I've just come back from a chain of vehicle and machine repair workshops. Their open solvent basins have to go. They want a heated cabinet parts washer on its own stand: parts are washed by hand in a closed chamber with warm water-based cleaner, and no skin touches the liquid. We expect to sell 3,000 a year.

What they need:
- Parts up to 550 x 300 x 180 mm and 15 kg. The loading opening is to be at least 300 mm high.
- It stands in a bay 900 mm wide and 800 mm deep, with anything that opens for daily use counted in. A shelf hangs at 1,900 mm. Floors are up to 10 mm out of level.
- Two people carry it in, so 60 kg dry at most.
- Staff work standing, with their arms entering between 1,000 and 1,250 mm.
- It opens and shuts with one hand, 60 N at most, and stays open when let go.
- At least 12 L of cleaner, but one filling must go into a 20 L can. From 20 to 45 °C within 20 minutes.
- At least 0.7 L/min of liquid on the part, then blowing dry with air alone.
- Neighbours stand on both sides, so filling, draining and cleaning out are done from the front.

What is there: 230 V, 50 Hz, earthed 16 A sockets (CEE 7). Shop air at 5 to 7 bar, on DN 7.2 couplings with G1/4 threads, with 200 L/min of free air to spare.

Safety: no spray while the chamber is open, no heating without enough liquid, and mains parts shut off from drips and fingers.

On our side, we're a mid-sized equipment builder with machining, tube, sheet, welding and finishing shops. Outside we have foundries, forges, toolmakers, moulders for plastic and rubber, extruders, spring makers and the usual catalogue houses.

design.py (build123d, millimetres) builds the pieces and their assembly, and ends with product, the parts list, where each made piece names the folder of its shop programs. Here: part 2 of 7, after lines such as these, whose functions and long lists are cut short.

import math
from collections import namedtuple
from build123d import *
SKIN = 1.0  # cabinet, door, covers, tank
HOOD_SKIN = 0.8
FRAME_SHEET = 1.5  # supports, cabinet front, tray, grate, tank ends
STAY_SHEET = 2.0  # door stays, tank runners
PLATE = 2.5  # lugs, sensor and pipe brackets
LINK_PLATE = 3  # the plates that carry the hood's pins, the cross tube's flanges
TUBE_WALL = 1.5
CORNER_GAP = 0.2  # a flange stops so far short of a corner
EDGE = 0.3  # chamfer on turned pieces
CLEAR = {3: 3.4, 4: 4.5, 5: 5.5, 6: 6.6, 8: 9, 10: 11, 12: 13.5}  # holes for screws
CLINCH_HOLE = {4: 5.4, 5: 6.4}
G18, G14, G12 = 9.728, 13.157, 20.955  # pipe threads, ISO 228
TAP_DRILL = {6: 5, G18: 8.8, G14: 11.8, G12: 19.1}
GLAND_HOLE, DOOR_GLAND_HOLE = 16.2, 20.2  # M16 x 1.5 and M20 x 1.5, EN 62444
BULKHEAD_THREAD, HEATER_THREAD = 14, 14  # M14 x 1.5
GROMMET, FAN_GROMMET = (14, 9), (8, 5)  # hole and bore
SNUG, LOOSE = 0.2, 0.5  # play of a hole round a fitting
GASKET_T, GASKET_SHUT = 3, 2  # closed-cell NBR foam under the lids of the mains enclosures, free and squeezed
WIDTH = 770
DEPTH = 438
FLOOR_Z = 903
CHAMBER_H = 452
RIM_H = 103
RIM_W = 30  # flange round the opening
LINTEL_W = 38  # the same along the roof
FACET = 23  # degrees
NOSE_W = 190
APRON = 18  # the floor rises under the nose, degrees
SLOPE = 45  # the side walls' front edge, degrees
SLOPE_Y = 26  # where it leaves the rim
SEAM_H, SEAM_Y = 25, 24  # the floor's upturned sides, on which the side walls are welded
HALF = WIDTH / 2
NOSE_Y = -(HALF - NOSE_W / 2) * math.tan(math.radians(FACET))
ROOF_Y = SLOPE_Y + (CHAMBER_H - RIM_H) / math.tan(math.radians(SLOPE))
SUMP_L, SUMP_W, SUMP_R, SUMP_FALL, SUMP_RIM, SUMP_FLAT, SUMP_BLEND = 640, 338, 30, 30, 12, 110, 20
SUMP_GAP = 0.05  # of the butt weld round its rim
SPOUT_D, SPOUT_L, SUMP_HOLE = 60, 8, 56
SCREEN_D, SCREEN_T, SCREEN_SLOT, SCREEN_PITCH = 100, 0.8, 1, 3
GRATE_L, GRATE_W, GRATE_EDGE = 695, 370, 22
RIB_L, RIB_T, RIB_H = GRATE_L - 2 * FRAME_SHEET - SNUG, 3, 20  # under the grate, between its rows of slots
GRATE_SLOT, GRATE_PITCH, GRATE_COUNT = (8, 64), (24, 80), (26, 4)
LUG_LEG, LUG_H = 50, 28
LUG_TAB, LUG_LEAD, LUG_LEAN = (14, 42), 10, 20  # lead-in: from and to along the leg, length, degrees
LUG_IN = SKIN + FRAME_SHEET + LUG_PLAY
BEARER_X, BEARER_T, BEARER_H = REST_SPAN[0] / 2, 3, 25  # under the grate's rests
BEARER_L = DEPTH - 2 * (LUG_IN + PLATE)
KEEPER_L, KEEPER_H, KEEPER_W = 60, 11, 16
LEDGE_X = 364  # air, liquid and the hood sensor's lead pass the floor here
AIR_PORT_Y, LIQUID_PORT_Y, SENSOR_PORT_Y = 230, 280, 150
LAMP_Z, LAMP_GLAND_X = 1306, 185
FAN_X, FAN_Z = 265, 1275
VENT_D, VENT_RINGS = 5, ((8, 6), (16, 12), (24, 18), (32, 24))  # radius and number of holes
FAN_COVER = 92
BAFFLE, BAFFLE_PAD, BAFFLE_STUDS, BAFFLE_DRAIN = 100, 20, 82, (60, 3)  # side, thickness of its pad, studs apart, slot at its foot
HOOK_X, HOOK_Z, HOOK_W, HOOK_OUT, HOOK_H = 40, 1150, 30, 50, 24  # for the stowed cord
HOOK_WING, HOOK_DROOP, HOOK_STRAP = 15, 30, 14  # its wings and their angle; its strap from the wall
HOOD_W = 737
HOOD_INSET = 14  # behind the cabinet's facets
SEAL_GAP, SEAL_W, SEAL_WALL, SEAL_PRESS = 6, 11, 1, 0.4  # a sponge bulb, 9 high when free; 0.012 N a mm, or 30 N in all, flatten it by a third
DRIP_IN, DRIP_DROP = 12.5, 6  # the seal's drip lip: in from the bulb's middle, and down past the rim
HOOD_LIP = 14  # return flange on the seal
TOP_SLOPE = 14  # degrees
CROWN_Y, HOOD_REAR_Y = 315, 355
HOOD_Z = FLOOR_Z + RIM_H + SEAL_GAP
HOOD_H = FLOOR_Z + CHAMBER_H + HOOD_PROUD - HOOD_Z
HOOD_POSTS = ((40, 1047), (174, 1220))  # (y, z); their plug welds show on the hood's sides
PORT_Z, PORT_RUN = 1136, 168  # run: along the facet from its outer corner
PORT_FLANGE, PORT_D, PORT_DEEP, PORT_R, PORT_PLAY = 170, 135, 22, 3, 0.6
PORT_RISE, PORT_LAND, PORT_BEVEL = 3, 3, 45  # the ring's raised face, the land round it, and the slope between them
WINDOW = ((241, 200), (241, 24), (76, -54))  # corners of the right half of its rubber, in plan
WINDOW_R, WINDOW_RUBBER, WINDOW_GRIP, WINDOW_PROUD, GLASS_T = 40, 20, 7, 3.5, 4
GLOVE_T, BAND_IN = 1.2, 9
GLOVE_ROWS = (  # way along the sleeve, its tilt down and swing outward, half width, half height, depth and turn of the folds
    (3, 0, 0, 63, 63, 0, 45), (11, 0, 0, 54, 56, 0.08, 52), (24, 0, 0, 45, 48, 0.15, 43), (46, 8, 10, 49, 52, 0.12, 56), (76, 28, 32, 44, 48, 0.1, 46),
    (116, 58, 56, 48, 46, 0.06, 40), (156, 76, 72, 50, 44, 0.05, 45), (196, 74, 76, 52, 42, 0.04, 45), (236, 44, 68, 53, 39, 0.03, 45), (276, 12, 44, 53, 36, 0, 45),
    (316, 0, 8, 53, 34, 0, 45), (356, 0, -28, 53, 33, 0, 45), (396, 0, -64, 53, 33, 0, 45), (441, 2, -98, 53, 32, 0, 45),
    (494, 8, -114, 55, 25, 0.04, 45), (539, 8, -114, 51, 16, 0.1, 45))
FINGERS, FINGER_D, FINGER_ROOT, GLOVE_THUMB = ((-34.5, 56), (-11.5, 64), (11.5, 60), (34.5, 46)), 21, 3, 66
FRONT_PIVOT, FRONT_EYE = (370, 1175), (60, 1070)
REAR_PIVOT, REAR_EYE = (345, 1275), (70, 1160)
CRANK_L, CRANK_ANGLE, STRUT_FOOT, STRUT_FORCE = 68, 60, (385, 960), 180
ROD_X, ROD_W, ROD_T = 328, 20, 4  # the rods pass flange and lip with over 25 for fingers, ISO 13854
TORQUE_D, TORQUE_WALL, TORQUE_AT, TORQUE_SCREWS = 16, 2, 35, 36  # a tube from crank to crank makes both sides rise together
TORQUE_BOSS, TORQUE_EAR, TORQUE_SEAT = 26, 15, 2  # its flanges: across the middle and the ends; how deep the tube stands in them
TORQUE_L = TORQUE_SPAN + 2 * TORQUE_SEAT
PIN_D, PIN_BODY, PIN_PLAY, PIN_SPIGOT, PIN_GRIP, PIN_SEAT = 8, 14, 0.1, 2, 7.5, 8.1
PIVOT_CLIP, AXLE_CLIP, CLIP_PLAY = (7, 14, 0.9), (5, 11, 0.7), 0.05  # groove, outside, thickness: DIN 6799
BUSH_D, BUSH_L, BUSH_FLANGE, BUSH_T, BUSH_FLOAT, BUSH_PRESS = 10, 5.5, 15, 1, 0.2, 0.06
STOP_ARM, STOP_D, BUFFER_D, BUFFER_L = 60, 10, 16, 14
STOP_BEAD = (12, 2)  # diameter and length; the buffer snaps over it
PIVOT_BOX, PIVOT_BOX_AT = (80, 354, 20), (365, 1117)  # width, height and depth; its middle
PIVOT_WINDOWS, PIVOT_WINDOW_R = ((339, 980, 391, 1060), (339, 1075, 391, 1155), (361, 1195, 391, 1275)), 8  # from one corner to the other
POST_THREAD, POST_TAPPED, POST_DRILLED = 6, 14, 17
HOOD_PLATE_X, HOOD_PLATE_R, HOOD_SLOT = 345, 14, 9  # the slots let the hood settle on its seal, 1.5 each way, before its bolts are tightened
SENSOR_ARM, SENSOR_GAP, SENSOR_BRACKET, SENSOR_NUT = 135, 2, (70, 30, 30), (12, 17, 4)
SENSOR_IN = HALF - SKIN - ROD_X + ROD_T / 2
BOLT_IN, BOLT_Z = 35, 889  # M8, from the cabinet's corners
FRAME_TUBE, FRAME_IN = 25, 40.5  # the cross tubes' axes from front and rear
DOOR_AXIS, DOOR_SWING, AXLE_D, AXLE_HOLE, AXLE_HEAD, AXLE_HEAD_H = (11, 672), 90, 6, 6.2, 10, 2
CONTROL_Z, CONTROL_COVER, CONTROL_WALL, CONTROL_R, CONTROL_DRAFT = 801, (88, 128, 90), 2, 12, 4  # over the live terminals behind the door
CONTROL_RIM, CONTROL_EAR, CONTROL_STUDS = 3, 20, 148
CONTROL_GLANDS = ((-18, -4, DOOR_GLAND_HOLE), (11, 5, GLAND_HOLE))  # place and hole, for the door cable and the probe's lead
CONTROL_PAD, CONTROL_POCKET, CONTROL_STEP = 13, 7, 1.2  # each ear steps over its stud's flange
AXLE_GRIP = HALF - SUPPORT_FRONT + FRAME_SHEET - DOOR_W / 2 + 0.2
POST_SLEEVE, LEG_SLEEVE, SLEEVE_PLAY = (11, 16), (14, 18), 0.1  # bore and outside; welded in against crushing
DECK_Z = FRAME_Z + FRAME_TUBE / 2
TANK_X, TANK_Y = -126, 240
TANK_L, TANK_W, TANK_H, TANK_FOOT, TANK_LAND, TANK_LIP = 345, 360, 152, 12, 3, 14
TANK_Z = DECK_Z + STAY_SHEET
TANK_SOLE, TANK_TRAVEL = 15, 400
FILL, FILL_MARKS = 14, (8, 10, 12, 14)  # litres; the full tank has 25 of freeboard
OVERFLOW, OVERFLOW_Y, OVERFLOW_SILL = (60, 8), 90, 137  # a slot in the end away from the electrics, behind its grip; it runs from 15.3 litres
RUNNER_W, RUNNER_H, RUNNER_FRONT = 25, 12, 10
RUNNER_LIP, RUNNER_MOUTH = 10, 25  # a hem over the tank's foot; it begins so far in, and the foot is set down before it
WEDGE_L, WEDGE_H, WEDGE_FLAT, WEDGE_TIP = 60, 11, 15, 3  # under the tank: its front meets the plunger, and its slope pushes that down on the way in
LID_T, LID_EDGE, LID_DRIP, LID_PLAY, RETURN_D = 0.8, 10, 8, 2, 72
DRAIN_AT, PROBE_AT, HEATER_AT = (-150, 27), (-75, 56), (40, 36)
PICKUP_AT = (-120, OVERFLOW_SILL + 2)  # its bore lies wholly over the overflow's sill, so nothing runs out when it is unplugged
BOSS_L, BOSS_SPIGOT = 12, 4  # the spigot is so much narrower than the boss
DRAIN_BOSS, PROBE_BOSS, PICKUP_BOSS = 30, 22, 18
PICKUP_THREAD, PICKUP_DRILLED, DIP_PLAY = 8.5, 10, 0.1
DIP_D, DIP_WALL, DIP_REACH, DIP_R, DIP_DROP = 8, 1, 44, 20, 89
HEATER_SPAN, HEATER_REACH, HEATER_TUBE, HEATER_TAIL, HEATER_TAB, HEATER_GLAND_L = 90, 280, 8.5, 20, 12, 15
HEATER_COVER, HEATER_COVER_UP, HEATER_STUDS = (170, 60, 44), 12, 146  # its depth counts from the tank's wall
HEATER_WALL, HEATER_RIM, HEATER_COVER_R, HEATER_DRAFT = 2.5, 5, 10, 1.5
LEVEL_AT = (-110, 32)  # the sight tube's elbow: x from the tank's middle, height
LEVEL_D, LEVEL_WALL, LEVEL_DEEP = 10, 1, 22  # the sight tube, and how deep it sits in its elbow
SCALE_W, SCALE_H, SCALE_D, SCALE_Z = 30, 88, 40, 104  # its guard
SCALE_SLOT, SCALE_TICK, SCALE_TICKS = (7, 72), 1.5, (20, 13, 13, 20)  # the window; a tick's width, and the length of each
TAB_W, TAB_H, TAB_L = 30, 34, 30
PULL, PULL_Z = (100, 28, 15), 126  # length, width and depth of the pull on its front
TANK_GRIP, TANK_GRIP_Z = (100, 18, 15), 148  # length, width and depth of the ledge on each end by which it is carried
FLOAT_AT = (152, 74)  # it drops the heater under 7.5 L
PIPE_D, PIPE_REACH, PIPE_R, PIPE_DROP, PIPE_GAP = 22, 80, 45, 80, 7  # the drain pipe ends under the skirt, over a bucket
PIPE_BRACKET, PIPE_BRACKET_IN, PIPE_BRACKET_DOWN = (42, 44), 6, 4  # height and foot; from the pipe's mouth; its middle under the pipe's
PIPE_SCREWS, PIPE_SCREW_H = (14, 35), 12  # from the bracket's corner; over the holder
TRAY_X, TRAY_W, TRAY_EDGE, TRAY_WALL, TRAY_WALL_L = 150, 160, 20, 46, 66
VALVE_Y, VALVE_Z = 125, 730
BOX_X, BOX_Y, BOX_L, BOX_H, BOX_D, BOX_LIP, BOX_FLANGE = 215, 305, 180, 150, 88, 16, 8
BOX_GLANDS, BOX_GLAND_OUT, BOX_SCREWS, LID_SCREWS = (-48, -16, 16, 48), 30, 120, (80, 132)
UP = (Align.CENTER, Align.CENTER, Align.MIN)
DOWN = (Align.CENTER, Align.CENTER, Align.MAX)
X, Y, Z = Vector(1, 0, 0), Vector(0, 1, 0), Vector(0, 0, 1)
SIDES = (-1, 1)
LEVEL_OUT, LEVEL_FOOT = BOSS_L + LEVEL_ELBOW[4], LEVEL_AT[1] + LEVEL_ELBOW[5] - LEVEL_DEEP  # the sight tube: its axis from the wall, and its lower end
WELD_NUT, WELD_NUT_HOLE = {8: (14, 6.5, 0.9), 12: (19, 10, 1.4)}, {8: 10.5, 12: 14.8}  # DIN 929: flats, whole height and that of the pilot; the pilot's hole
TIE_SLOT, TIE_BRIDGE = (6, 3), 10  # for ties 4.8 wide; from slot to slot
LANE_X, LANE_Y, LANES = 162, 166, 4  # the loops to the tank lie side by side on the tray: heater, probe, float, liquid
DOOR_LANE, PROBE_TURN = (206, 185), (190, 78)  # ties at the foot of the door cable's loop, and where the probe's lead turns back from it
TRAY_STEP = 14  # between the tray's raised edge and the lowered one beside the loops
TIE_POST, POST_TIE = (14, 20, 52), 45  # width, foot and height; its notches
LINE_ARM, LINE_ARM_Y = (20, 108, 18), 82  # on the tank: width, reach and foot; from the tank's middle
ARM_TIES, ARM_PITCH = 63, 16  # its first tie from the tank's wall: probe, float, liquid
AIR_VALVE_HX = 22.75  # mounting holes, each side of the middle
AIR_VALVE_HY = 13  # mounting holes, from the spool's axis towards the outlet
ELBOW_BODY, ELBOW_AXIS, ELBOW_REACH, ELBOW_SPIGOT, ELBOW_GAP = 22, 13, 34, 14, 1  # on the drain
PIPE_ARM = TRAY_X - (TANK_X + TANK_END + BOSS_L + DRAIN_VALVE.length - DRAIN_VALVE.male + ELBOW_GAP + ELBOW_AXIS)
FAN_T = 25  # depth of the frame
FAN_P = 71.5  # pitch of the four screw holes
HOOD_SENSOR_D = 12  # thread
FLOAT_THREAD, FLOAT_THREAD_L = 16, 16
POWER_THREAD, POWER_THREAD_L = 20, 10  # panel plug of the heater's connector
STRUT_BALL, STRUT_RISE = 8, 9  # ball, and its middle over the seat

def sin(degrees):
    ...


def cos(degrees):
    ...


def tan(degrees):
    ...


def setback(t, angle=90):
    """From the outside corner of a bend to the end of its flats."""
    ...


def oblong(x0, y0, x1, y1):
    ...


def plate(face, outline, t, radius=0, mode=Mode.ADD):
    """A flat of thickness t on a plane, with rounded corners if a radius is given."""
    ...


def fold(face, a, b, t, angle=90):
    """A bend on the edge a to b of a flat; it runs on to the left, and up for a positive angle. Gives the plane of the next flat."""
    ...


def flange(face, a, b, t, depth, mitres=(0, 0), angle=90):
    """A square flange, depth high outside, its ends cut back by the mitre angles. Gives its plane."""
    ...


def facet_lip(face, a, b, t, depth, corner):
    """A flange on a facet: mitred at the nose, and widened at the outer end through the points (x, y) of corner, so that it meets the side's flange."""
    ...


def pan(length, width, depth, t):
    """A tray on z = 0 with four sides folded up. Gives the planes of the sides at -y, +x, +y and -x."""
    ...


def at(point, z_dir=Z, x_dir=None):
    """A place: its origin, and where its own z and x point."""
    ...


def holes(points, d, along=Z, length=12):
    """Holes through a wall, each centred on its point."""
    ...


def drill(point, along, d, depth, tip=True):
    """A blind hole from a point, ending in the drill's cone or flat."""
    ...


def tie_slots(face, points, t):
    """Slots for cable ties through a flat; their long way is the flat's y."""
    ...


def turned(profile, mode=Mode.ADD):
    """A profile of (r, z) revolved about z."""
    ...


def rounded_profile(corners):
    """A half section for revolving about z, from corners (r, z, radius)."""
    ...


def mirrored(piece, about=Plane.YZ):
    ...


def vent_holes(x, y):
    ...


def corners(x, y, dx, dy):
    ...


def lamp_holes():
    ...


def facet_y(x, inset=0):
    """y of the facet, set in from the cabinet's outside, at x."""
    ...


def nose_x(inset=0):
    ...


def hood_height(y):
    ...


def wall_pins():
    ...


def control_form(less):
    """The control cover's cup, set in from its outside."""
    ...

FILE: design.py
def make_control_cover():
    """It keeps fingers and drips from the terminals of thermostat and switches. Origin: the middle of its mouth, on the door; z points into the machine."""
    width, height, depth = CONTROL_COVER
    with BuildPart() as cover:
        with BuildSketch():
            RectangleRounded(width + 2 * CONTROL_RIM, height + 2 * CONTROL_RIM, CONTROL_R + CONTROL_RIM)
            SlotCenterToCenter(CONTROL_STUDS, CONTROL_EAR, rotation=90)
        extrude(amount=CONTROL_WALL)
        add(control_form(0))
        add(control_form(CONTROL_WALL), mode=Mode.SUBTRACT)
        with Locations(*[(0, s * CONTROL_STUDS / 2) for s in SIDES]):
            Cylinder(CONTROL_PAD / 2, CONTROL_STEP + CONTROL_WALL, align=UP)
            Cylinder(CONTROL_POCKET / 2, CONTROL_STEP, align=UP, mode=Mode.SUBTRACT)
            Cylinder(CLEAR[4] / 2, CONTROL_STEP + CONTROL_WALL, align=UP, mode=Mode.SUBTRACT)
        rim = cover.faces().filter_by(Plane.XY).filter_by_position(Axis.Z, CONTROL_WALL - 0.1, CONTROL_WALL + 0.1)[0]
        fillet(rim.inner_wires().edges(), CONTROL_WALL / 2)
        for x, y, d in CONTROL_GLANDS:
            holes([(x, y, depth)], d)
    return cover.part


# ---------------------------------------------------------------- cabinet
def make_cabinet_floor():
    """Origin of the cabinet's sheets: on its underside, midway between the front corners."""
    x, edge = HALF - setback(SKIN), HALF - SKIN
    half = [(edge, FRAME_SHEET), (edge, SEAM_Y - 5 * SKIN), (x, SEAM_Y), (x, DEPTH - SKIN)]
    reach, rim = (-NOSE_Y - 2 * SKIN * sin(APRON)) / cos(APRON), SUMP_RIM + SUMP_GAP
    with BuildPart() as floor:
        plate(Plane.XY, half + [(-u, v) for u, v in half[::-1]], SKIN)
        apron = fold(Plane.XY, (x, FRAME_SHEET), (-x, FRAME_SHEET), SKIN, APRON)
        plate(apron, [(0, 0), (2 * x, 0), (x + nose_x(FRAME_SHEET), reach), (x - nose_x(FRAME_SHEET), reach)], SKIN)
        flange(Plane.XY, (x, DEPTH - SKIN), (x, SEAM_Y), SKIN, SEAM_H)
        flange(Plane.XY, (-x, SEAM_Y), (-x, DEPTH - SKIN), SKIN, SEAM_H)
        with BuildSketch():
            with Locations((0, DEPTH / 2)):
                RectangleRounded(SUMP_L + 2 * rim, SUMP_W + 2 * rim, SUMP_R + rim)
        extrude(amount=SKIN, mode=Mode.SUBTRACT)
        holes([(LEDGE_X, AIR_PORT_Y), (LEDGE_X, LIQUID_PORT_Y)], BULKHEAD_THREAD + SNUG)
        holes([(LEDGE_X, SENSOR_PORT_Y)], GLAND_HOLE)
    return floor.part


def make_cabinet_front():
    """The faceted band under the hood, on which the user leans; the mitres of its rim are welded shut."""
    t, chin = FRAME_SHEET, -NOSE_Y * tan(APRON)
    s, top = setback(t, FACET), RIM_H - setback(t) - chin
    nose, run = NOSE_W / 2 - s, (HALF - NOSE_W / 2) / cos(FACET) - s
    face = Plane((0, NOSE_Y, chin), Z, Y)
    with BuildPart() as front:
        plate(face, oblong(0, 0, top, nose), t)
        flange(face, (top, nose - CORNER_GAP), (top, 0), t, RIM_W, (FACET / 2, 0))
        facet = fold(face, (0, nose), (top, nose), t, FACET)
        plate(facet, [(0, 0), (top, 0), (top, run), (-chin, run)], t)
        facet_lip(facet, (top, run - t / 2), (top, CORNER_GAP), t, RIM_W, [(x, SLOPE_Y + 3 * SKIN) for x in (HALF - SKIN - CORNER_GAP, HALF - RIM_W)])
        mirror(about=Plane.YZ)
    return front.part


def make_cabinet_side_right():
    """Origin: on its outside, at the cabinet's lower front corner."""
    face, s = Plane((0, 0, 0), Z, -X), setback(SKIN)
    low, high = (RIM_H, SLOPE_Y + s / sin(SLOPE)), (CHAMBER_H, ROOF_Y + s / sin(SLOPE))
    first, last = low, (high[0] - (s + SKIN / 2) * sin(SLOPE), high[1] - (s + SKIN / 2) * cos(SLOPE))
    with BuildPart() as side:
        plate(face, [(0, FRAME_SHEET), (RIM_H, FRAME_SHEET), low, high, (CHAMBER_H, DEPTH - SKIN), (SEAM_H, DEPTH - SKIN), (SEAM_H, SEAM_Y), (0, SEAM_Y)], SKIN)
        flange(face, last, first, SKIN, RIM_W)
        holes([(0, y, z - FLOOR_Z) for y, z in wall_pins()], PIN_SEAT, X)  # they locate the pins, and are plug welded flush
    return side.part


def make_cabinet_side_left():
    return mirrored(make_cabinet_side_right())


def make_cabinet_back():
    """Back wall, roof strip and the sloping lintel on which the hood shuts. Origin: the middle of its lower edge, outside; z points into the chamber."""
    top, fan = CHAMBER_H - setback(SKIN), (FAN_X, FAN_Z - FLOOR_Z)
    s, rim = setback(SKIN, SLOPE), RIM_W + CORNER_GAP
    eaves = DEPTH - ROOF_Y - s - setback(SKIN)
    with BuildPart() as back:
        plate(Plane.XY, oblong(-HALF, 0, HALF, top), SKIN)
        roof = flange(Plane.XY, (SKIN - HALF, top), (HALF - SKIN, top), SKIN, DEPTH - ROOF_Y - s)
        lintel = fold(roof, (rim - SKIN, eaves), (WIDTH - SKIN - rim, eaves), SKIN, SLOPE)
        plate(lintel, oblong(0, 0, WIDTH - 2 * rim, LINTEL_W - s), SKIN)
        holes(vent_holes(*fan), VENT_D)
        holes(corners(*fan, FAN_P, FAN_P), CLINCH_HOLE[4])
        holes([(x, LAMP_Z - FLOOR_Z) for x in lamp_holes()], CLINCH_HOLE[5])
        holes([(LAMP_GLAND_X, LAMP_Z - FLOOR_Z)], GLAND_HOLE)
    return back.part


# ---------------------------------------------------------------- hood
def make_hood_wall():
    """Nose, facets and sides in one strip, with a lip folded in along its lower edge; the lip's corners are welded shut. Origin: on that edge's level, over the cabinet's."""
    nose_y, corner_y = NOSE_Y + HOOD_INSET, facet_y(HOOD_W / 2, HOOD_INSET)
    lip, s1, s2 = setback(HOOD_SKIN), setback(HOOD_SKIN, FACET), setback(HOOD_SKIN, 90 - FACET)
    nose, run = nose_x(HOOD_INSET) - s1, (corner_y - nose_y) / sin(FACET) - s1 - s2
    h1, h2, h3 = (hood_height(y) - lip for y in (nose_y, corner_y - s2 * sin(FACET), CROWN_Y))
    side_y = corner_y + s2
    foot = SLOPE_Y - (SEAL_GAP + lip) * tan(SLOPE / 2) - side_y  # where the sloping edge begins
    rear = HOOD_REAR_Y - HOOD_SKIN - side_y
    heel, lip_end = (((y - foot) * tan(SLOPE), y) for y in (rear, rear - HOOD_SKIN))
    seam = HOOD_SKIN + CORNER_GAP  # between facet and slope, the side comes down beside the facet's lip
    corner = [(HOOD_W / 2 - x, side_y + y) for x, y in ((seam, lip), (seam, foot), (HOOD_LIP, foot))]
    face = Plane((0, nose_y, lip), Z, Y)
    with BuildPart() as wall:
        plate(face, oblong(0, 0, h1, nose), HOOD_SKIN)
        flange(face, (0, 0), (0, nose - CORNER_GAP), HOOD_SKIN, HOOD_LIP, (0, FACET / 2))
        facet = fold(face, (0, nose), (h1, nose), HOOD_SKIN, FACET)
        plate(facet, [(0, 0), (h1, 0), (h2, run), (0, run)], HOOD_SKIN)
        facet_lip(facet, (0, CORNER_GAP), (0, run - CORNER_GAP), HOOD_SKIN, HOOD_LIP, corner)
        holes([facet.from_local_coords((PORT_Z - HOOD_Z - lip, run + s2 - PORT_RUN))], PORT_D + PORT_PLAY, facet.z_dir)
        side = fold(facet, (0, run), (h2, run), HOOD_SKIN, 90 - FACET)
        plate(side, [(0, 0), (h2, 0), (h3, CROWN_Y - side_y), (h3, rear - HOOD_SKIN), (h3 - HOOD_SKIN, rear), heel, (0, foot), (-lip, foot), (-lip, lip)], HOOD_SKIN)
        flange(side, (0, foot), lip_end, HOOD_SKIN, HOOD_LIP)
        holes([(HOOD_W / 2, y, z - HOOD_Z) for y, z in HOOD_POSTS], PIN_SEAT, X)
        mirror(about=Plane.YZ)
    return wall.part


def down_top(x, y):
    """A point of the plan on the hood's sloping top, measured from the crown."""
    return x, (y - CROWN_Y) / cos(TOP_SLOPE)


def window_outline(face, inset):
    half = [down_top(*p) for p in WINDOW]
    with BuildSketch(face) as outline:
        Polygon(*half[::-1], *[(-x, y) for x, y in half], align=None)
        if inset:
            offset(amount=-inset, kind=Kind.INTERSECTION)
        fillet(outline.vertices(), WINDOW_R - inset)
    return outline.sketch


def make_hood_top():
    """The top, with the hood's low rear wall and its lip. Origin: the crown, on the underside; the sloping part lies flat."""
    s, s1, s2 = HOOD_SKIN * tan(TOP_SLOPE / 2), setback(HOOD_SKIN), setback(HOOD_SKIN, 90 - SLOPE)
    heel = (HOOD_REAR_Y - SLOPE_Y) * tan(SLOPE) + SEAL_GAP / cos(SLOPE) - SEAL_GAP
    level, drop, side = HOOD_REAR_Y - CROWN_Y - s - s1, HOOD_H + HOOD_SKIN - heel - s1 - s2, HOOD_LIP + CORNER_GAP
    half = [down_top(nose_x(HOOD_INSET), NOSE_Y + HOOD_INSET), down_top(HOOD_W / 2, facet_y(HOOD_W / 2, HOOD_INSET)), (HOOD_W / 2, -s)]
    with BuildPart() as top:
        plate(Plane.XY, half + [(-x, y) for x, y in half[::-1]], HOOD_SKIN)
        roof = fold(Plane.XY, (-HOOD_W / 2, -s), (HOOD_W / 2, -s), HOOD_SKIN, -TOP_SLOPE)
        plate(roof, oblong(0, 0, HOOD_W, level), HOOD_SKIN)
        rear = flange(roof, (0, level), (HOOD_W, level), HOOD_SKIN, drop + s1, angle=-90)
        lip = fold(rear, (side, drop), (HOOD_W - side, drop), HOOD_SKIN, SLOPE - 90)
        plate(lip, oblong(0, 0, HOOD_W - 2 * side, HOOD_LIP - s2), HOOD_SKIN)
        extrude(window_outline(Plane.XY, WINDOW_GRIP), amount=HOOD_SKIN, dir=Z, mode=Mode.SUBTRACT)
    return top.part


def port_skin(t, rim=PORT_FLANGE / 2):
    """Corners of the port ring's hidden face, or of the face t further out, from the rim to the collar."""
    foot, crown = PORT_FLANGE / 2 - PORT_LAND + t * tan(PORT_BEVEL / 2), -t - PORT_RISE
    return [(rim, -t, 0), (foot, -t, PORT_R + FRAME_SHEET - t), (foot - PORT_RISE / tan(PORT_BEVEL), crown, PORT_R + t), (PORT_D / 2 - t, crown, PORT_R + t)]


def make_port_ring():
    """A pressed collar for a glove's cuff, seal welded all round to the hood's wet side, so that no liquid gets behind its face. Origin: on the hood's outside; z points in."""
    r, t = PORT_D / 2, FRAME_SHEET
    with BuildPart() as ring:
        revolve(rounded_profile([*port_skin(0), (r, PORT_DEEP, 0), (r - t, PORT_DEEP, 0), *port_skin(t)[::-1]]), Axis.Z)
    return ring.part


def make_window_rubber():
    """Glazing strip of H section: the hood's sheet lies in its outer groove, the glass in the inner one."""
    low = Plane.XY.offset(-WINDOW_PROUD)
    with BuildPart() as rubber:
        extrude(window_outline(low, 0) - window_outline(low, WINDOW_RUBBER), amount=HOOD_SKIN + 2 * WINDOW_PROUD, dir=Z)
        fillet(rubber.edges().group_by(Axis.Z)[-1], 1.8)
        extrude(window_outline(Plane.XY, -1) - window_outline(Plane.XY, WINDOW_GRIP), amount=HOOD_SKIN, dir=Z, mode=Mode.SUBTRACT)
        add(make_window_glass(), mode=Mode.SUBTRACT)
    return rubber.part


def make_window_glass():
    with BuildPart() as glass:
        extrude(window_outline(Plane.XY.offset(HOOD_SKIN / 2), WINDOW_RUBBER - WINDOW_GRIP), amount=GLASS_T / 2, both=True)
    return glass.part


def glove_planes():
    planes = [Plane.XY.offset(GLOVE_ROWS[0][0])]
    for (start, tilt0, swing0, *_), (way, tilt, swing, *_) in zip(GLOVE_ROWS, GLOVE_ROWS[1:]):
        heading = Plane(Rot(Y=(swing0 + swing) / 2) * Rot(X=-(tilt0 + tilt) / 2)).z_dir
        planes.append(Plane(Pos(planes[-1].origin + heading * (way - start)) * Rot(Y=swing) * Rot(X=-tilt)))
    return planes


def glove_form(less):
    """Sleeve, hand and fingers of the right glove, set in from its outside."""
    planes = glove_planes()
    knuckles, r = planes[-1], FINGER_D / 2 - less
    with BuildPart() as form:
        for face, (*_, w, h, folds, turn) in zip([*planes[:-1], knuckles.offset(-less)], GLOVE_ROWS):
            swell = {a: 1 + folds * cos(4 * (a - turn)) for a in range(0, 360, 15)}
            with BuildSketch(face):
                with BuildLine():
                    Spline(*[((w * f - less) * cos(a), (h * f - less) * sin(a)) for a, f in swell.items()], periodic=True)
                make_face()
        loft(ruled=True)
        digits = [(knuckles.location * Pos(x, 0, -FINGER_ROOT), length) for x, length in FINGERS]
        for place, length in [*digits, (planes[-3].location * Pos(-38, 0, 18) * Rot(0, -54, 0), GLOVE_THUMB)]:
            with Locations(place):
                Cylinder(r, length - FINGER_D / 2, align=UP)
                with Locations((0, 0, length - FINGER_D / 2)):
                    Sphere(r, arc_size1=0, align=UP)
    return form.part


def make_glove_right():
    """Its cuff is turned over the collar, and the sleeve is gathered inside it. Origin as the port ring's; y points down."""
    r, t, z, mouth = PORT_D / 2, GLOVE_T, GLOVE_ROWS[0][0], GLOVE_ROWS[0][3]
    lining = r - FRAME_SHEET - 0.2
    with BuildPart() as glove:
        add(glove_form(0))
        add(glove_form(GLOVE_T), mode=Mode.SUBTRACT)
        turned([(r, z), (r + t, z), (r + t, PORT_DEEP + 0.8), (r, PORT_DEEP + 2), (lining, PORT_DEEP + 2), (lining - t, PORT_DEEP + 0.8), (lining - t, z + 0.5),
                (mouth - 2.5, z + 0.5), (mouth - 2.5, z - 1), (lining, z - 1), (lining, PORT_DEEP + 0.5), (r, PORT_DEEP + 0.5)])
    return glove.part


def make_glove_left():
    return mirrored(make_glove_right())


# ---------------------------------------------------------------- fittings of the cabinet
def make_angle(length, base, height, t, base_holes=(), wall_holes=()):
    """A bent angle. Origin: the middle of its outside corner; the base runs along +y, the wall along +z. Holes: (x, distance, d)."""
    with BuildPart() as angle:
        plate(Plane.XY, oblong(-length / 2, 2 * t, length / 2, base), t)
        flange(Plane.XY, (length / 2, 2 * t), (-length / 2, 2 * t), t, height)
        for x, y, d in base_holes:
            holes([(x, y, 0)], d)
        for x, z, d in wall_holes:
            holes([(x, 0, z)], d, Y)
    return angle.part


def make_cabinet_lug():
    """A corner angle whose two tabs lead it into its support. Origin: the middle of its outside corner; x points down."""
    x, s, bolt = LUG_H / 2, setback(PLATE), BOLT_IN - LUG_IN
    near, far = LUG_TAB
    with BuildPart() as lug:
        plate(Plane.XY, oblong(-x, s, x, LUG_LEG), PLATE)
        wall = flange(Plane.XY, (x, s), (-x, s), PLATE, LUG_LEG)
        for face, a, b in ((Plane.XY, (x, far), (x, near)), (wall, (0, near - s), (0, far - s))):
            plate(fold(face, a, b, PLATE, LUG_LEAN), oblong(0, 0, far - near, LUG_LEAD), PLATE)
        holes([(0, bolt, 0)], WELD_NUT_HOLE[8])
        holes([(0, 0, bolt)], WELD_NUT_HOLE[8], Y)
    return lug.part


def make_floor_bearer():
    """A flat bar on edge, from lug to lug; it takes the grate's load off the floor. Origin: its middle."""
    with BuildPart() as bearer:
        Box(BEARER_T, BEARER_L, BEARER_H)
    return bearer.part


def make_latch_keeper():
    return make_angle(KEEPER_L, KEEPER_W, KEEPER_H, FRAME_SHEET)


def make_sensor_bracket():
    reach, width, height = SENSOR_BRACKET
    return make_angle(width, reach, height, PLATE, [(0, SENSOR_IN, HOOD_SENSOR_D + 0.4)])


def make_channel(length, width, height, t):
    """A bent channel along x, open to +z."""
    y = width / 2 - 2 * t
    with BuildPart() as channel:
        plate(Plane.XY, oblong(-length / 2, -y, length / 2, y), t)
        flange(Plane.XY, (length / 2, -y), (-length / 2, -y), t, height)
        flange(Plane.XY, (-length / 2, y), (length / 2, y), t, height)
    return channel.part


def make_cord_hook():
    """A channel with two wings folded down, so that the cord hangs on no cut edge."""
    y = HOOK_OUT / 2 - 3 * FRAME_SHEET
    with BuildPart() as hook:
        add(make_channel(HOOK_W, HOOK_OUT, HOOK_H, FRAME_SHEET))
        for s in SIDES:
            flange(Plane.XY, (s * HOOK_W / 2, s * y), (s * HOOK_W / 2, -s * y), FRAME_SHEET, HOOK_WING, angle=-HOOK_DROOP)
        tie_slots(Plane.YX, [(HOOK_STRAP - HOOK_OUT / 2 + s * TIE_BRIDGE / 2, 0) for s in SIDES], FRAME_SHEET)
    return hook.part


def sump_form(drop, rim=SUMP_RIM, height=SKIN):
    """All that lies over the sump's upper face, or over a face so much lower, up to a height."""
    with BuildPart() as form:
        with BuildSketch(Plane.XY.offset(-drop)):
            RectangleRounded(SUMP_L, SUMP_W, SUMP_R)
        with BuildSketch(Plane.XY.offset(-drop - SUMP_FALL)):
            RectangleRounded(SUMP_FLAT, SUMP_FLAT, SUMP_R)
        loft(ruled=True)
        with BuildSketch(Plane.XY.offset(-drop)):
            RectangleRounded(SUMP_L + 2 * rim, SUMP_W + 2 * rim, SUMP_R + rim)
        extrude(amount=drop + height)
        bottom, brim, _ = form.faces().sort_by(Axis.Z).filter_by(Plane.XY)
        fillet([*bottom.edges(), *brim.inner_wires()[0].edges()], SUMP_BLEND)
    return form.part


def make_sump():
    """A shallow pressed funnel, butt welded flush into the floor and dressed, so that the coat runs unbroken over the seam. Origin: its middle, on top of the rim."""
    with BuildPart() as sump:
        add(sump_form(SKIN))
        add(sump_form(0, 2 * SUMP_RIM, 2 * SKIN), mode=Mode.SUBTRACT)
        holes([(0, 0, -SUMP_FALL)], SUMP_HOLE)
    return sump.part


def make_spout():
    with BuildPart() as spout:
        Cylinder(SPOUT_D / 2, SPOUT_L, align=DOWN)
        Cylinder(SPOUT_D / 2 - TUBE_WALL, SPOUT_L, align=DOWN, mode=Mode.SUBTRACT)
    return spout.part


def make_screen():
    """A slotted disc that lies over the spout."""
    r = SPOUT_D / 2 - 3
    rows = [SCREEN_PITCH * k for k in range(-int(r / SCREEN_PITCH) + 1, int(r / SCREEN_PITCH))]
    with BuildPart() as screen:
        with BuildSketch():
            Circle(SCREEN_D / 2)
            for y in rows:
                length = round(math.sqrt(r * r - y * y)) - 2
                with Locations(*[(s * (2 + length / 2), y) for s in SIDES]):
                    SlotOverall(length, SCREEN_SLOT, mode=Mode.SUBTRACT)
        extrude(amount=SCREEN_T)
    return screen.part


def make_grate():
    """Its edges hang round its four rests, which locate it and keep it off the coated floor. Origin: the middle of its top; z points down."""
    with BuildPart() as grate:
        pan(GRATE_L, GRATE_W, GRATE_EDGE, FRAME_SHEET)
        with BuildSketch():
            with GridLocations(*GRATE_PITCH, *GRATE_COUNT):
                SlotOverall(GRATE_SLOT[1], GRATE_SLOT[0], rotation=90)
        extrude(amount=FRAME_SHEET, mode=Mode.SUBTRACT)
    return grate.part


def make_grate_rib():
    """A strip on edge, stitch welded under the grate from end to end. Origin: the middle of its upper edge."""
    with BuildPart() as rib:
        with BuildSketch() as flat:
            Rectangle(RIB_L, RIB_H, align=(Align.CENTER, Align.MAX))
            chamfer(flat.vertices().group_by(Axis.Y)[-1], 2 * FRAME_SHEET)
        extrude(amount=RIB_T / 2, both=True)
    return rib.part


def make_fan_cover():
    with BuildPart() as cover:
        pan(FAN_COVER, FAN_COVER, FAN_T, SKIN)
        holes(vent_holes(0, 0), VENT_D)
        holes(corners(0, 0, FAN_P, FAN_P), CLEAR[4])
        holes([(0, -FAN_COVER / 2, FAN_T / 2)], FAN_GROMMET[0], Y)
    return cover.part

def make_vent_baffle():
    """It stands before the fan's holes in the back wall, and shows its own through the window. What passes them is caught
    by the mist pad, and runs back down the wall through the slot at its foot. Origin: the middle of its face; z points to the wall."""
    width, deep = BAFFLE_DRAIN
    with BuildPart() as baffle:
        pan(BAFFLE, BAFFLE, BAFFLE_PAD + SKIN, SKIN)
        holes(vent_holes(0, 0), VENT_D)
        holes([(s * BAFFLE_STUDS / 2, 0) for s in SIDES], CLEAR[4])
        with Locations((0, -BAFFLE / 2, BAFFLE_PAD + SKIN)):
            Box(width, 4 * SKIN, deep, align=DOWN, mode=Mode.SUBTRACT)
    return baffle.part


def make_mist_pad():
    """Open-pored foam that fills the baffle, with room for the studs and the fan's nuts. Origin: on the back wall."""
    side = BAFFLE - 2 * SKIN
    with BuildPart() as pad:
        Box(side, side, BAFFLE_PAD, align=UP)
        fillet(pad.edges().group_by(Axis.Z)[-1], SKIN)
        holes([(s * BAFFLE_STUDS / 2, 0) for s in SIDES], CLEAR[5], Z, 2 * BAFFLE_PAD)
        holes(corners(0, 0, FAN_P, FAN_P), CLEAR[8], Z, 2 * BAFFLE_PAD)
    return pad.part


def make_hood_seal():
    """One strip stuck under the hood's whole lip and mitred at its corners, as the shut hood flattens its bulb. Its drip lip hangs
    inside the rim: it keeps the jet off the joint and leads what runs down the hood into the cabinet. Origin as the cabinet's sheets'."""
    inset, x, height = HOOD_INSET + HOOD_LIP / 2, (HOOD_W - HOOD_LIP) / 2, SEAL_GAP + SEAL_PRESS
    rear = HOOD_REAR_Y + SEAL_GAP * sin(SLOPE) - HOOD_LIP / 2 * cos(SLOPE)
    path = [Vector(*p, RIM_H) for p in ((0, NOSE_Y + inset), (nose_x(inset), NOSE_Y + inset), (x, facet_y(x, inset)), (x, SLOPE_Y))]
    path += [Vector(across, rear, RIM_H + (rear - SLOPE_Y) * tan(SLOPE)) for across in (x, 0)]
    ways = [X, *[(b - a).normalized() for a, b in zip(path, path[1:])], -X]
    with BuildSketch() as section:
        with Locations((0, SEAL_GAP - height / 2)):
            RectangleRounded(SEAL_W, height, 3 * SEAL_WALL)
            RectangleRounded(SEAL_W - 2 * SEAL_WALL, height - 2 * SEAL_WALL, 2 * SEAL_WALL, mode=Mode.SUBTRACT)
        Polygon(*oblong(-HOOD_LIP / 2, SEAL_GAP - SEAL_WALL, DRIP_IN, SEAL_GAP), align=None)
        Polygon(*oblong(DRIP_IN, -DRIP_DROP, DRIP_IN + SEAL_WALL, SEAL_GAP), align=None)
    with BuildPart() as seal:
        for a, b, before, way, after in zip(path, path[1:], ways, ways[1:], ways[2:]):
            up = Z.rotate(Axis.X, SLOPE) if b.Z > RIM_H else Z
            with BuildPart():
                with BuildSketch(Plane(a - way * RIM_W, up.cross(way), way)):
                    add(section.sketch)
                extrude(amount=(b - a).length + 2 * RIM_W)
                split(bisect_by=Plane(a, z_dir=before + way))
                split(bisect_by=Plane(b, z_dir=way + after), keep=Keep.BOTTOM)
        mirror(about=Plane.YZ)
    return seal.part


# ---------------------------------------------------------------- hood linkage
def arm(a, b, width):
    """A bar with round ends about two points, in a sketch."""
    with Locations(Location((Vector(a) + Vector(b)) / 2, math.degrees(math.atan2(b[1] - a[1], b[0] - a[0])))):
        SlotCenterToCenter(math.dist(a, b), width)


def make_front_rod(bore=BUSH_D):
    """Its crank carries the torque tube and the gas spring. Origin: its pivot; x runs to its eye."""
    eye = (math.dist(FRONT_PIVOT, FRONT_EYE), 0)
    *screws, crank = ((r * cos(CRANK_ANGLE), r * sin(CRANK_ANGLE)) for r in (TORQUE_AT - TORQUE_SCREWS / 2, TORQUE_AT + TORQUE_SCREWS / 2, CRANK_L))
    with BuildPart() as rod:
        with BuildSketch() as flat:
            arm((0, 0), eye, ROD_W)
            arm((0, 0), crank, ROD_W)
            fillet(flat.vertices().sort_by_distance((ROD_W / 2 / tan(CRANK_ANGLE / 2), ROD_W / 2))[0], ROD_W / 2)
        extrude(amount=ROD_T)
        holes([(0, 0), eye], bore)
        holes(screws, CLEAR[5])
        holes([crank], CLEAR[6])
    return rod.part


def make_rear_rod(bore=BUSH_D):
    """Origin: its pivot; x runs to its eye."""
    eyes = (0, 0), (math.dist(REAR_PIVOT, REAR_EYE), 0)
    with BuildPart() as rod:
        with BuildSketch():
            arm(*eyes, ROD_W)
        extrude(amount=ROD_T)
        holes(eyes, bore)
    return rod.part


def make_torque_tube():
    return make_ring(TORQUE_D - 2 * TORQUE_WALL, TORQUE_D, TORQUE_L)


def make_torque_flange():
    """The tube stands in its hole and is TIG welded all round, with a fillet of 2 that stays clear of the screws' heads."""
    screws = [(s * TORQUE_SCREWS / 2, 0) for s in SIDES]
    with BuildPart() as end:
        with BuildSketch() as flat:
            arm(*screws, TORQUE_EAR)
            Circle(TORQUE_BOSS / 2)
            fillet([v for v in flat.vertices() if abs(v.X) < TORQUE_BOSS / 2], LINK_PLATE)
        extrude(amount=LINK_PLATE)
        holes(screws, CLEAR[5])
        holes([(0, 0)], TORQUE_D + SLEEVE_PLAY)
    return end.part


def make_hood_plate():
    """It joins the eyes of both rods; the hood drops into its two open slots. Origin: the front eye."""
    spots = [(y - FRONT_EYE[0], z - FRONT_EYE[1]) for y, z in (HOOD_POSTS[0], FRONT_EYE, REAR_EYE, HOOD_POSTS[1])]
    with BuildPart() as carrier:
        with BuildSketch():
            for a, b in zip(spots, spots[1:]):
                arm(a, b, 2 * HOOD_PLATE_R)
            for y, z in (spots[0], spots[-1]):
                SlotCenterPoint((y - HOOD_PLATE_R * sin(SLOPE), z + HOOD_PLATE_R * cos(SLOPE)), (y, z), HOOD_SLOT, mode=Mode.SUBTRACT)
        extrude(amount=LINK_PLATE)
        holes(spots[1:3], PIN_SEAT)
    return carrier.part


def make_pivot_box_right():
    """A channel, welded by both legs to the side wall; with the wall it holds each pin in two places. Through its windows and open ends
    it is coated inside, with the wall behind it, and it drains and dries. Origin: the middle of its face; z points to the wall."""
    (width, height, depth), face = PIVOT_BOX, Plane((-PIVOT_BOX_AT[0], -PIVOT_BOX_AT[1], 0))
    with BuildPart() as box:
        add(make_channel(height, width, depth, SKIN), rotation=(0, 0, 90))
        holes([face.from_local_coords(pin) for pin in wall_pins()], PIN_BODY + SLEEVE_PLAY)
        for window in PIVOT_WINDOWS:
            plate(face, oblong(*window), SKIN, PIVOT_WINDOW_R, Mode.SUBTRACT)
    return box.part


def make_pivot_box_left():
    return mirrored(make_pivot_box_right())


def stand_off(length, deep):
    """Profile of a pin's spigot, which is welded so deep into its wall or plate, and of its body."""
    spigot, body = PIN_D / 2, PIN_BODY / 2
    return [(0, -deep), (spigot - EDGE, -deep), (spigot, EDGE - deep), (spigot, 0), (body - EDGE, 0), (body, EDGE), (body, length - EDGE), (body - EDGE, length)]


def clipped_end(d, z, clip):
    """Profile of a journal's end, with the groove for an E-clip at z."""
    r, root, land = d / 2, clip[0] / 2, z + clip[2] + CLIP_PLAY
    return [(r, z), (root, z), (root, land), (r, land), (r, land + 1.5), (r - 0.5, land + 2), (0, land + 2)]


def make_pivot_pin(seat_x, deep):
    """Origin: on its seat."""
    shoulder, journal = seat_x - ROD_X - BUSH_T - BUSH_FLOAT, PIN_D - PIN_PLAY
    with BuildPart() as pin:
        turned([*stand_off(shoulder, deep), (journal / 2, shoulder), *clipped_end(journal, shoulder + PIN_GRIP, PIVOT_CLIP)])
    return pin.part


def make_cabinet_pin():
    return make_pivot_pin(HALF - SKIN, SKIN)


def make_hood_pin():
    return make_pivot_pin(HOOD_PLATE_X - LINK_PLATE, PIN_SPIGOT)


def make_stop_pin():
    shoulder = HALF - SKIN - ROD_X - (BUFFER_L - ROD_T) / 2
    r, bead, seat = STOP_D / 2, STOP_BEAD[0] / 2, shoulder + BUFFER_L
    end = seat + STOP_BEAD[1]
    with BuildPart() as pin:
        turned([*stand_off(shoulder, SKIN), (r, shoulder), (r, seat), (bead, seat), (bead, end - bead + r), (r, end), (0, end)])
    return pin.part


def make_tapped_post(length, deep):
    """Origin: on the wall's inside."""
    with BuildPart() as post:
        turned([*stand_off(length, deep), (0, length)])
        drill((0, 0, length), -Z, TAP_DRILL[POST_THREAD], POST_DRILLED)
        drill((0, 0, length), -Z, POST_THREAD, POST_TAPPED, tip=False)
    return post.part


def make_hood_post():
    return make_tapped_post(HOOD_W / 2 - HOOD_SKIN - HOOD_PLATE_X, HOOD_SKIN)


def make_spring_post():
    return make_tapped_post(HALF - SKIN - ROD_X - 2 * STRUT_RISE, SKIN)


def make_door_axle():
    """Origin: under its head, on the inside of the door's flange."""
    head = AXLE_HEAD / 2
    with BuildPart() as axle:
        turned([(0, -AXLE_HEAD_H), (head - EDGE, -AXLE_HEAD_H), (head, EDGE - AXLE_HEAD_H), (head, -EDGE), (head - EDGE, 0), (AXLE_D / 2, 0),
                *clipped_end(AXLE_D, AXLE_GRIP, AXLE_CLIP)])
    return axle.part


# ---------------------------------------------------------------- tank
def make_tank_runner_right():
    """A track for the tank's foot: guided outside, held down by the hem inside, and closed at the rear by a tab. Origin: under the tank's middle."""
    x, front, rear = RUNNER_W / 2 - 2 * STAY_SHEET, RUNNER_FRONT - TANK_Y, TANK_W / 2 + TANK_LAND - STAY_SHEET
    mouth, end = front + RUNNER_MOUTH, rear - 2 * STAY_SHEET
    with BuildPart() as runner:
        plate(Plane.XY, oblong(-x, front, x, rear), STAY_SHEET)
        flange(Plane.XY, (x, end), (x, front), STAY_SHEET, RUNNER_H)
        plate(fold(Plane.XY, (-x, mouth), (-x, end), STAY_SHEET, 180), oblong(0, 0, end - mouth, RUNNER_LIP), STAY_SHEET)
        flange(Plane.XY, (-x, rear), (x, rear), STAY_SHEET, RUNNER_H)
    return runner.part


def make_tank_runner_left():
    return mirrored(make_tank_runner_right())


def make_tank_wedge():
    """Origin: the top of its front, on the tank's underside; x points to the rear and y up."""
    with BuildPart() as wedge:
        plate(Plane.XY.offset(-LINK_PLATE / 2), [(0, 0), (0, -WEDGE_H), (WEDGE_FLAT, -WEDGE_H), (WEDGE_L, -WEDGE_TIP), (WEDGE_L, 0)], LINK_PLATE)
    return wedge.part


def make_tank_shell():
    """Front, bottom and back, with lips folded in to stiffen the rim and carry the lid. Origin: the middle of its underside."""
    x, y, height = TANK_L / 2, TANK_W / 2 - setback(SKIN), TANK_H - TANK_FOOT - setback(SKIN)
    with BuildPart() as shell:
        plate(Plane.XY, oblong(-x, -y, x, y), SKIN)
        for s in SIDES:
            wall = flange(Plane.XY, (-s * x, s * y), (s * x, s * y), SKIN, height)
            flange(wall, (0, height - setback(SKIN)), (TANK_L, height - setback(SKIN)), SKIN, TANK_LIP)
        holes([(LEVEL_AT[0], -TANK_W / 2, LEVEL_AT[1] - TANK_FOOT)], PROBE_BOSS - BOSS_SPIGOT + SNUG, Y)
    return shell.part


def make_end_wall(ports=()):
    """An end wall whose folded foot slides in a runner. Origin: the middle of its lower outside corner."""
    t, x = FRAME_SHEET, TANK_W / 2 + TANK_LAND
    foot = x - 2 * STAY_SHEET
    with BuildPart() as end:
        plate(Plane.XY, oblong(-foot, 2 * t, foot, TANK_SOLE), t)
        plate(fold(Plane.XY, (foot, 2 * t), (-foot, 2 * t), t), oblong(foot - x, 0, foot + x, TANK_H - 2 * t), t)
        for y, z, d in ports:
            holes([(y, 0, z)], d, Y)
    return end.part


def make_tank_end():
    with BuildPart() as end:
        add(make_end_wall())
        with BuildSketch(Plane.XZ), Locations((-OVERFLOW_Y, OVERFLOW_SILL + OVERFLOW[1] / 2)):
            SlotOverall(*OVERFLOW)
        extrude(amount=-FRAME_SHEET, mode=Mode.SUBTRACT)
    return end.part


def make_tank_service_end():
    bosses = [(*place, d - BOSS_SPIGOT + SNUG) for place, d in ((DRAIN_AT, DRAIN_BOSS), (PROBE_AT, PROBE_BOSS), (PICKUP_AT, PICKUP_BOSS))]
    glands = [(HEATER_AT[0] + s * HEATER_SPAN / 2, HEATER_AT[1], HEATER_THREAD + LOOSE) for s in SIDES]
    return make_end_wall([*bosses, *glands, (*FLOAT_AT, FLOAT_THREAD + LOOSE)])


def make_tank_lid():
    """Its edges hang over the front and back, and inside the two ends, where they lead the condensate back. Origin: the middle of its top; z points down and y to the front."""
    x, y = TANK_L / 2 - LID_PLAY - 2 * LID_T, TANK_W / 2 + LID_PLAY - LID_T
    drip = TANK_W / 2 - TANK_LIP - 2 * LID_PLAY
    with BuildPart() as lid:
        plate(Plane.XY, oblong(-x, -y, x, y), LID_T)
        for s in SIDES:
            flange(Plane.XY, (-s * x, s * y), (s * x, s * y), LID_T, LID_EDGE)
            flange(Plane.XY, (s * x, s * drip), (s * x, -s * drip), LID_T, LID_DRIP)
        holes([(-TANK_X, TANK_Y - DEPTH / 2)], RETURN_D)
        with Locations((LEVEL_AT[0], TANK_W / 2 - 0.5, 0)):  # room for the level scale
            Box(SCALE_W + 4 * LID_PLAY, 2 * LID_EDGE, LID_EDGE, align=(Align.CENTER, Align.MIN, Align.MIN), mode=Mode.SUBTRACT)
    return lid.part


def fill_height(litres):
    """Of the liquid, over the tank's feet."""
    return TANK_FOOT + SKIN + litres * 1e6 / (TANK_L * (TANK_W - 2 * SKIN))


def make_level_scale():
    """It holds and guards the sight tube; its long ticks are the least and the full fill. Origin: the middle of its face; y points up and z to the tank."""
    with BuildPart() as guard:
        add(make_channel(SCALE_W, SCALE_H, SCALE_D, FRAME_SHEET))
        holes([(0, s * SCALE_H / 2, SCALE_D - LEVEL_OUT) for s in SIDES], LEVEL_D + LOOSE, Y)
        with BuildSketch():
            Rectangle(*SCALE_SLOT)
            for litres, length in zip(FILL_MARKS, SCALE_TICKS):
                with Locations((0, fill_height(litres) - SCALE_Z)):
                    Rectangle(length, SCALE_TICK)
        extrude(amount=FRAME_SHEET, mode=Mode.SUBTRACT)
    return guard.part


def make_tank_tab():
    return make_angle(TAB_W, TAB_L, TAB_H, FRAME_SHEET, [(0, TANK_Y - TANK_W / 2 - FRAME_IN, CLEAR[6])])


def make_tank_pull():
    return make_channel(*PULL, FRAME_SHEET)


def make_tank_grip():
    return make_angle(*TANK_GRIP, FRAME_SHEET)


def make_line_arm():
    """Releasable ties hold two leads and the hose under it, so that their loops pull on no plug."""
    with BuildPart() as bracket:
        add(make_angle(*LINE_ARM, STAY_SHEET))
        tie_slots(Plane.XY.rotated((0, 0, 90)), [(ARM_TIES + (k - 0.5) * ARM_PITCH, 0) for k in range(LANES)], STAY_SHEET)
    return bracket.part


def make_boss(d, bore):
    """A boss with a spigot through the wall. Origin: on the wall's outside."""
    r, spigot = d / 2, (d - BOSS_SPIGOT) / 2
    with BuildPart() as boss:
        turned([(bore / 2, -FRAME_SHEET), (spigot - EDGE, -FRAME_SHEET), (spigot, EDGE - FRAME_SHEET), (spigot, 0), (r - EDGE, 0), (r, EDGE),
                (r, BOSS_L - EDGE), (r - EDGE, BOSS_L), (bore / 2, BOSS_L)])
    return boss.part


def make_drain_boss():
    return make_boss(DRAIN_BOSS, G12)


def make_probe_boss():
    return make_boss(PROBE_BOSS, G14)


def make_pickup_boss():
    """The dip tube is welded into its plain end."""
    with BuildPart() as boss:
        add(make_boss(PICKUP_BOSS, DIP_D + DIP_PLAY))
        drill((0, 0, BOSS_L), -Z, TAP_DRILL[G18], PICKUP_DRILLED)
        drill((0, 0, BOSS_L), -Z, G18, PICKUP_THREAD, tip=False)
    return boss.part


def make_dip_tube():
    """Origin: its end in the pickup boss."""
    with BuildPart() as tube:
        with BuildLine(Plane.XZ) as path:
            FilletPolyline((0, 0), (-DIP_REACH, 0), (-DIP_REACH, -DIP_DROP), radius=DIP_R)
        with BuildSketch(Plane.YZ):
            Circle(DIP_D / 2)
            Circle(DIP_D / 2 - DIP_WALL, mode=Mode.SUBTRACT)
        sweep(path=path.wire())
    return tube.part


def make_drain_pipe():
    """Origin: its mouth."""
    with BuildPart() as pipe:
        with BuildLine(Plane.YZ) as path:
            FilletPolyline((0, 0), (PIPE_REACH, 0), (PIPE_REACH, -PIPE_DROP), radius=PIPE_R)
        with BuildSketch(Plane.XZ):
            Circle(PIPE_D / 2)
            Circle(PIPE_D / 2 - TUBE_WALL, mode=Mode.SUBTRACT)
        sweep(path=path.wire())
    return pipe.part


def make_pipe_bracket():
    """The pipe is welded into the saddle at the end of its arm; x points down."""
    screws = TANK_Z + DRAIN_AT[1] - PIPE_BRACKET_DOWN - DECK_Z - PIPE_SCREW_H
    return make_angle(PIPE_BRACKET[0], PIPE_ARM, PIPE_BRACKET[1], PLATE, [(-PIPE_BRACKET_DOWN, PIPE_ARM, PIPE_D)], [(screws, z, CLEAR[4]) for z in PIPE_SCREWS])


def heater_outline(face, less):
    """The heater cover's mouth, set in from its outside."""
    with BuildSketch(face) as outline:
        RectangleRounded(HEATER_COVER[0] - 2 * less, HEATER_COVER[1] - 2 * less, HEATER_COVER_R - less)
    return outline.sketch


def heater_form(less):
    """The heater cover's cup, set in from its outside."""
    with BuildPart() as form:
        extrude(heater_outline(Plane.XY, less), amount=HEATER_COVER[2] - GASKET_SHUT - less, taper=HEATER_DRAFT)
        fillet(form.edges().group_by(Axis.Z)[-1], HEATER_WALL + 1 - less)
    return form.part


def heater_plug_seat():
    """On the cover's top, which falls away from the tank."""
    z = HEATER_COVER[2] / 2 - GASKET_SHUT
    return at((0, HEATER_COVER[1] / 2 - z * tan(HEATER_DRAFT), z), (0, cos(HEATER_DRAFT), sin(HEATER_DRAFT)))


def make_heater_cover():
    """A seamless cup over the live terminals; two nuts draw it onto backing nuts, and its flange into the gasket. Origin: the middle of its mouth; y points up."""
    with BuildPart() as cover:
        extrude(heater_outline(Plane.XY, -HEATER_RIM), amount=HEATER_WALL)
        add(heater_form(0))
        add(heater_form(HEATER_WALL), mode=Mode.SUBTRACT)
        rim = cover.faces().filter_by(Plane.XY).filter_by_position(Axis.Z, HEATER_WALL - 0.1, HEATER_WALL + 0.1)[0]
        fillet(rim.inner_wires().edges(), 1)
        holes([(s * HEATER_STUDS / 2, 0, HEATER_COVER[2] - GASKET_SHUT) for s in SIDES], CLEAR[4])
        holes([heater_plug_seat().position], POWER_THREAD + SNUG, Y)
    return cover.part


def make_heater_gasket():
    with BuildPart() as gasket:
        extrude(heater_outline(Plane.XY, -HEATER_RIM) - heater_outline(Plane.XY, HEATER_WALL), amount=GASKET_T)
    return gasket.part


# ---------------------------------------------------------------- service tray and electrics box
def make_service_tray():
    """The loops to tank and door roll on it, and beside them its edge is folded down. Origin: its left edge, on the holder, under the cabinet's front corners."""
    s, front = setback(FRAME_SHEET), FRAME_IN - FRAME_TUBE / 4
    with BuildPart() as tray:
        plate(Plane.XY, oblong(s, front, TRAY_W - s, DEPTH - front), FRAME_SHEET)
        flange(Plane.XY, (s, front), (s, LANE_Y - TRAY_STEP / 2), FRAME_SHEET, TRAY_EDGE)
        flange(Plane.XY, (s, LANE_Y + TRAY_STEP / 2), (s, DEPTH - FRAME_IN - FRAME_TUBE / 2 - s), FRAME_SHEET, TRAY_EDGE, angle=-90)
        tie_slots(Plane.XY, [(LANE_X - TRAY_X + (k - 0.5) * TIE_BRIDGE, LANE_Y) for k in range(LANES + 1)], FRAME_SHEET)
        tie_slots(Plane.XY, [(DOOR_LANE[0] - TRAY_X + k * TIE_BRIDGE / 2, DOOR_LANE[1]) for k in SIDES], FRAME_SHEET)
        tie_slots(Plane.YX, [(PROBE_TURN[1] + k * TIE_BRIDGE / 2, PROBE_TURN[0] - TRAY_X) for k in SIDES], FRAME_SHEET)
        flange(Plane.XY, (TRAY_W - s, VALVE_Y + TRAY_WALL_L / 2), (TRAY_W - s, VALVE_Y - TRAY_WALL_L / 2), FRAME_SHEET, TRAY_WALL)
        holes([(TRAY_W, VALVE_Y + k * AIR_VALVE_HX, VALVE_Z + AIR_VALVE_HY - DECK_Z) for k in SIDES], CLINCH_HOLE[4], X)
        holes([(0, TANK_Y + DRAIN_AT[0] + ELBOW_BODY / 2 + PIPE_GAP + PIPE_BRACKET_IN + y, PIPE_SCREW_H) for y in PIPE_SCREWS], CLINCH_HOLE[4], X)
        holes([(BOX_X + BOX_D / 2 - TRAY_X, BOX_Y + k * BOX_SCREWS / 2) for k in SIDES], CLEAR[4])
    return tray.part


def make_tie_post():
    """A tie in its two notches holds a line along it."""
    with BuildPart() as post:
        add(make_angle(*TIE_POST, FRAME_SHEET))
        tie_slots(Plane.XZ, [(s * TIE_POST[0] / 2, POST_TIE) for s in SIDES], FRAME_SHEET)
    return post.part
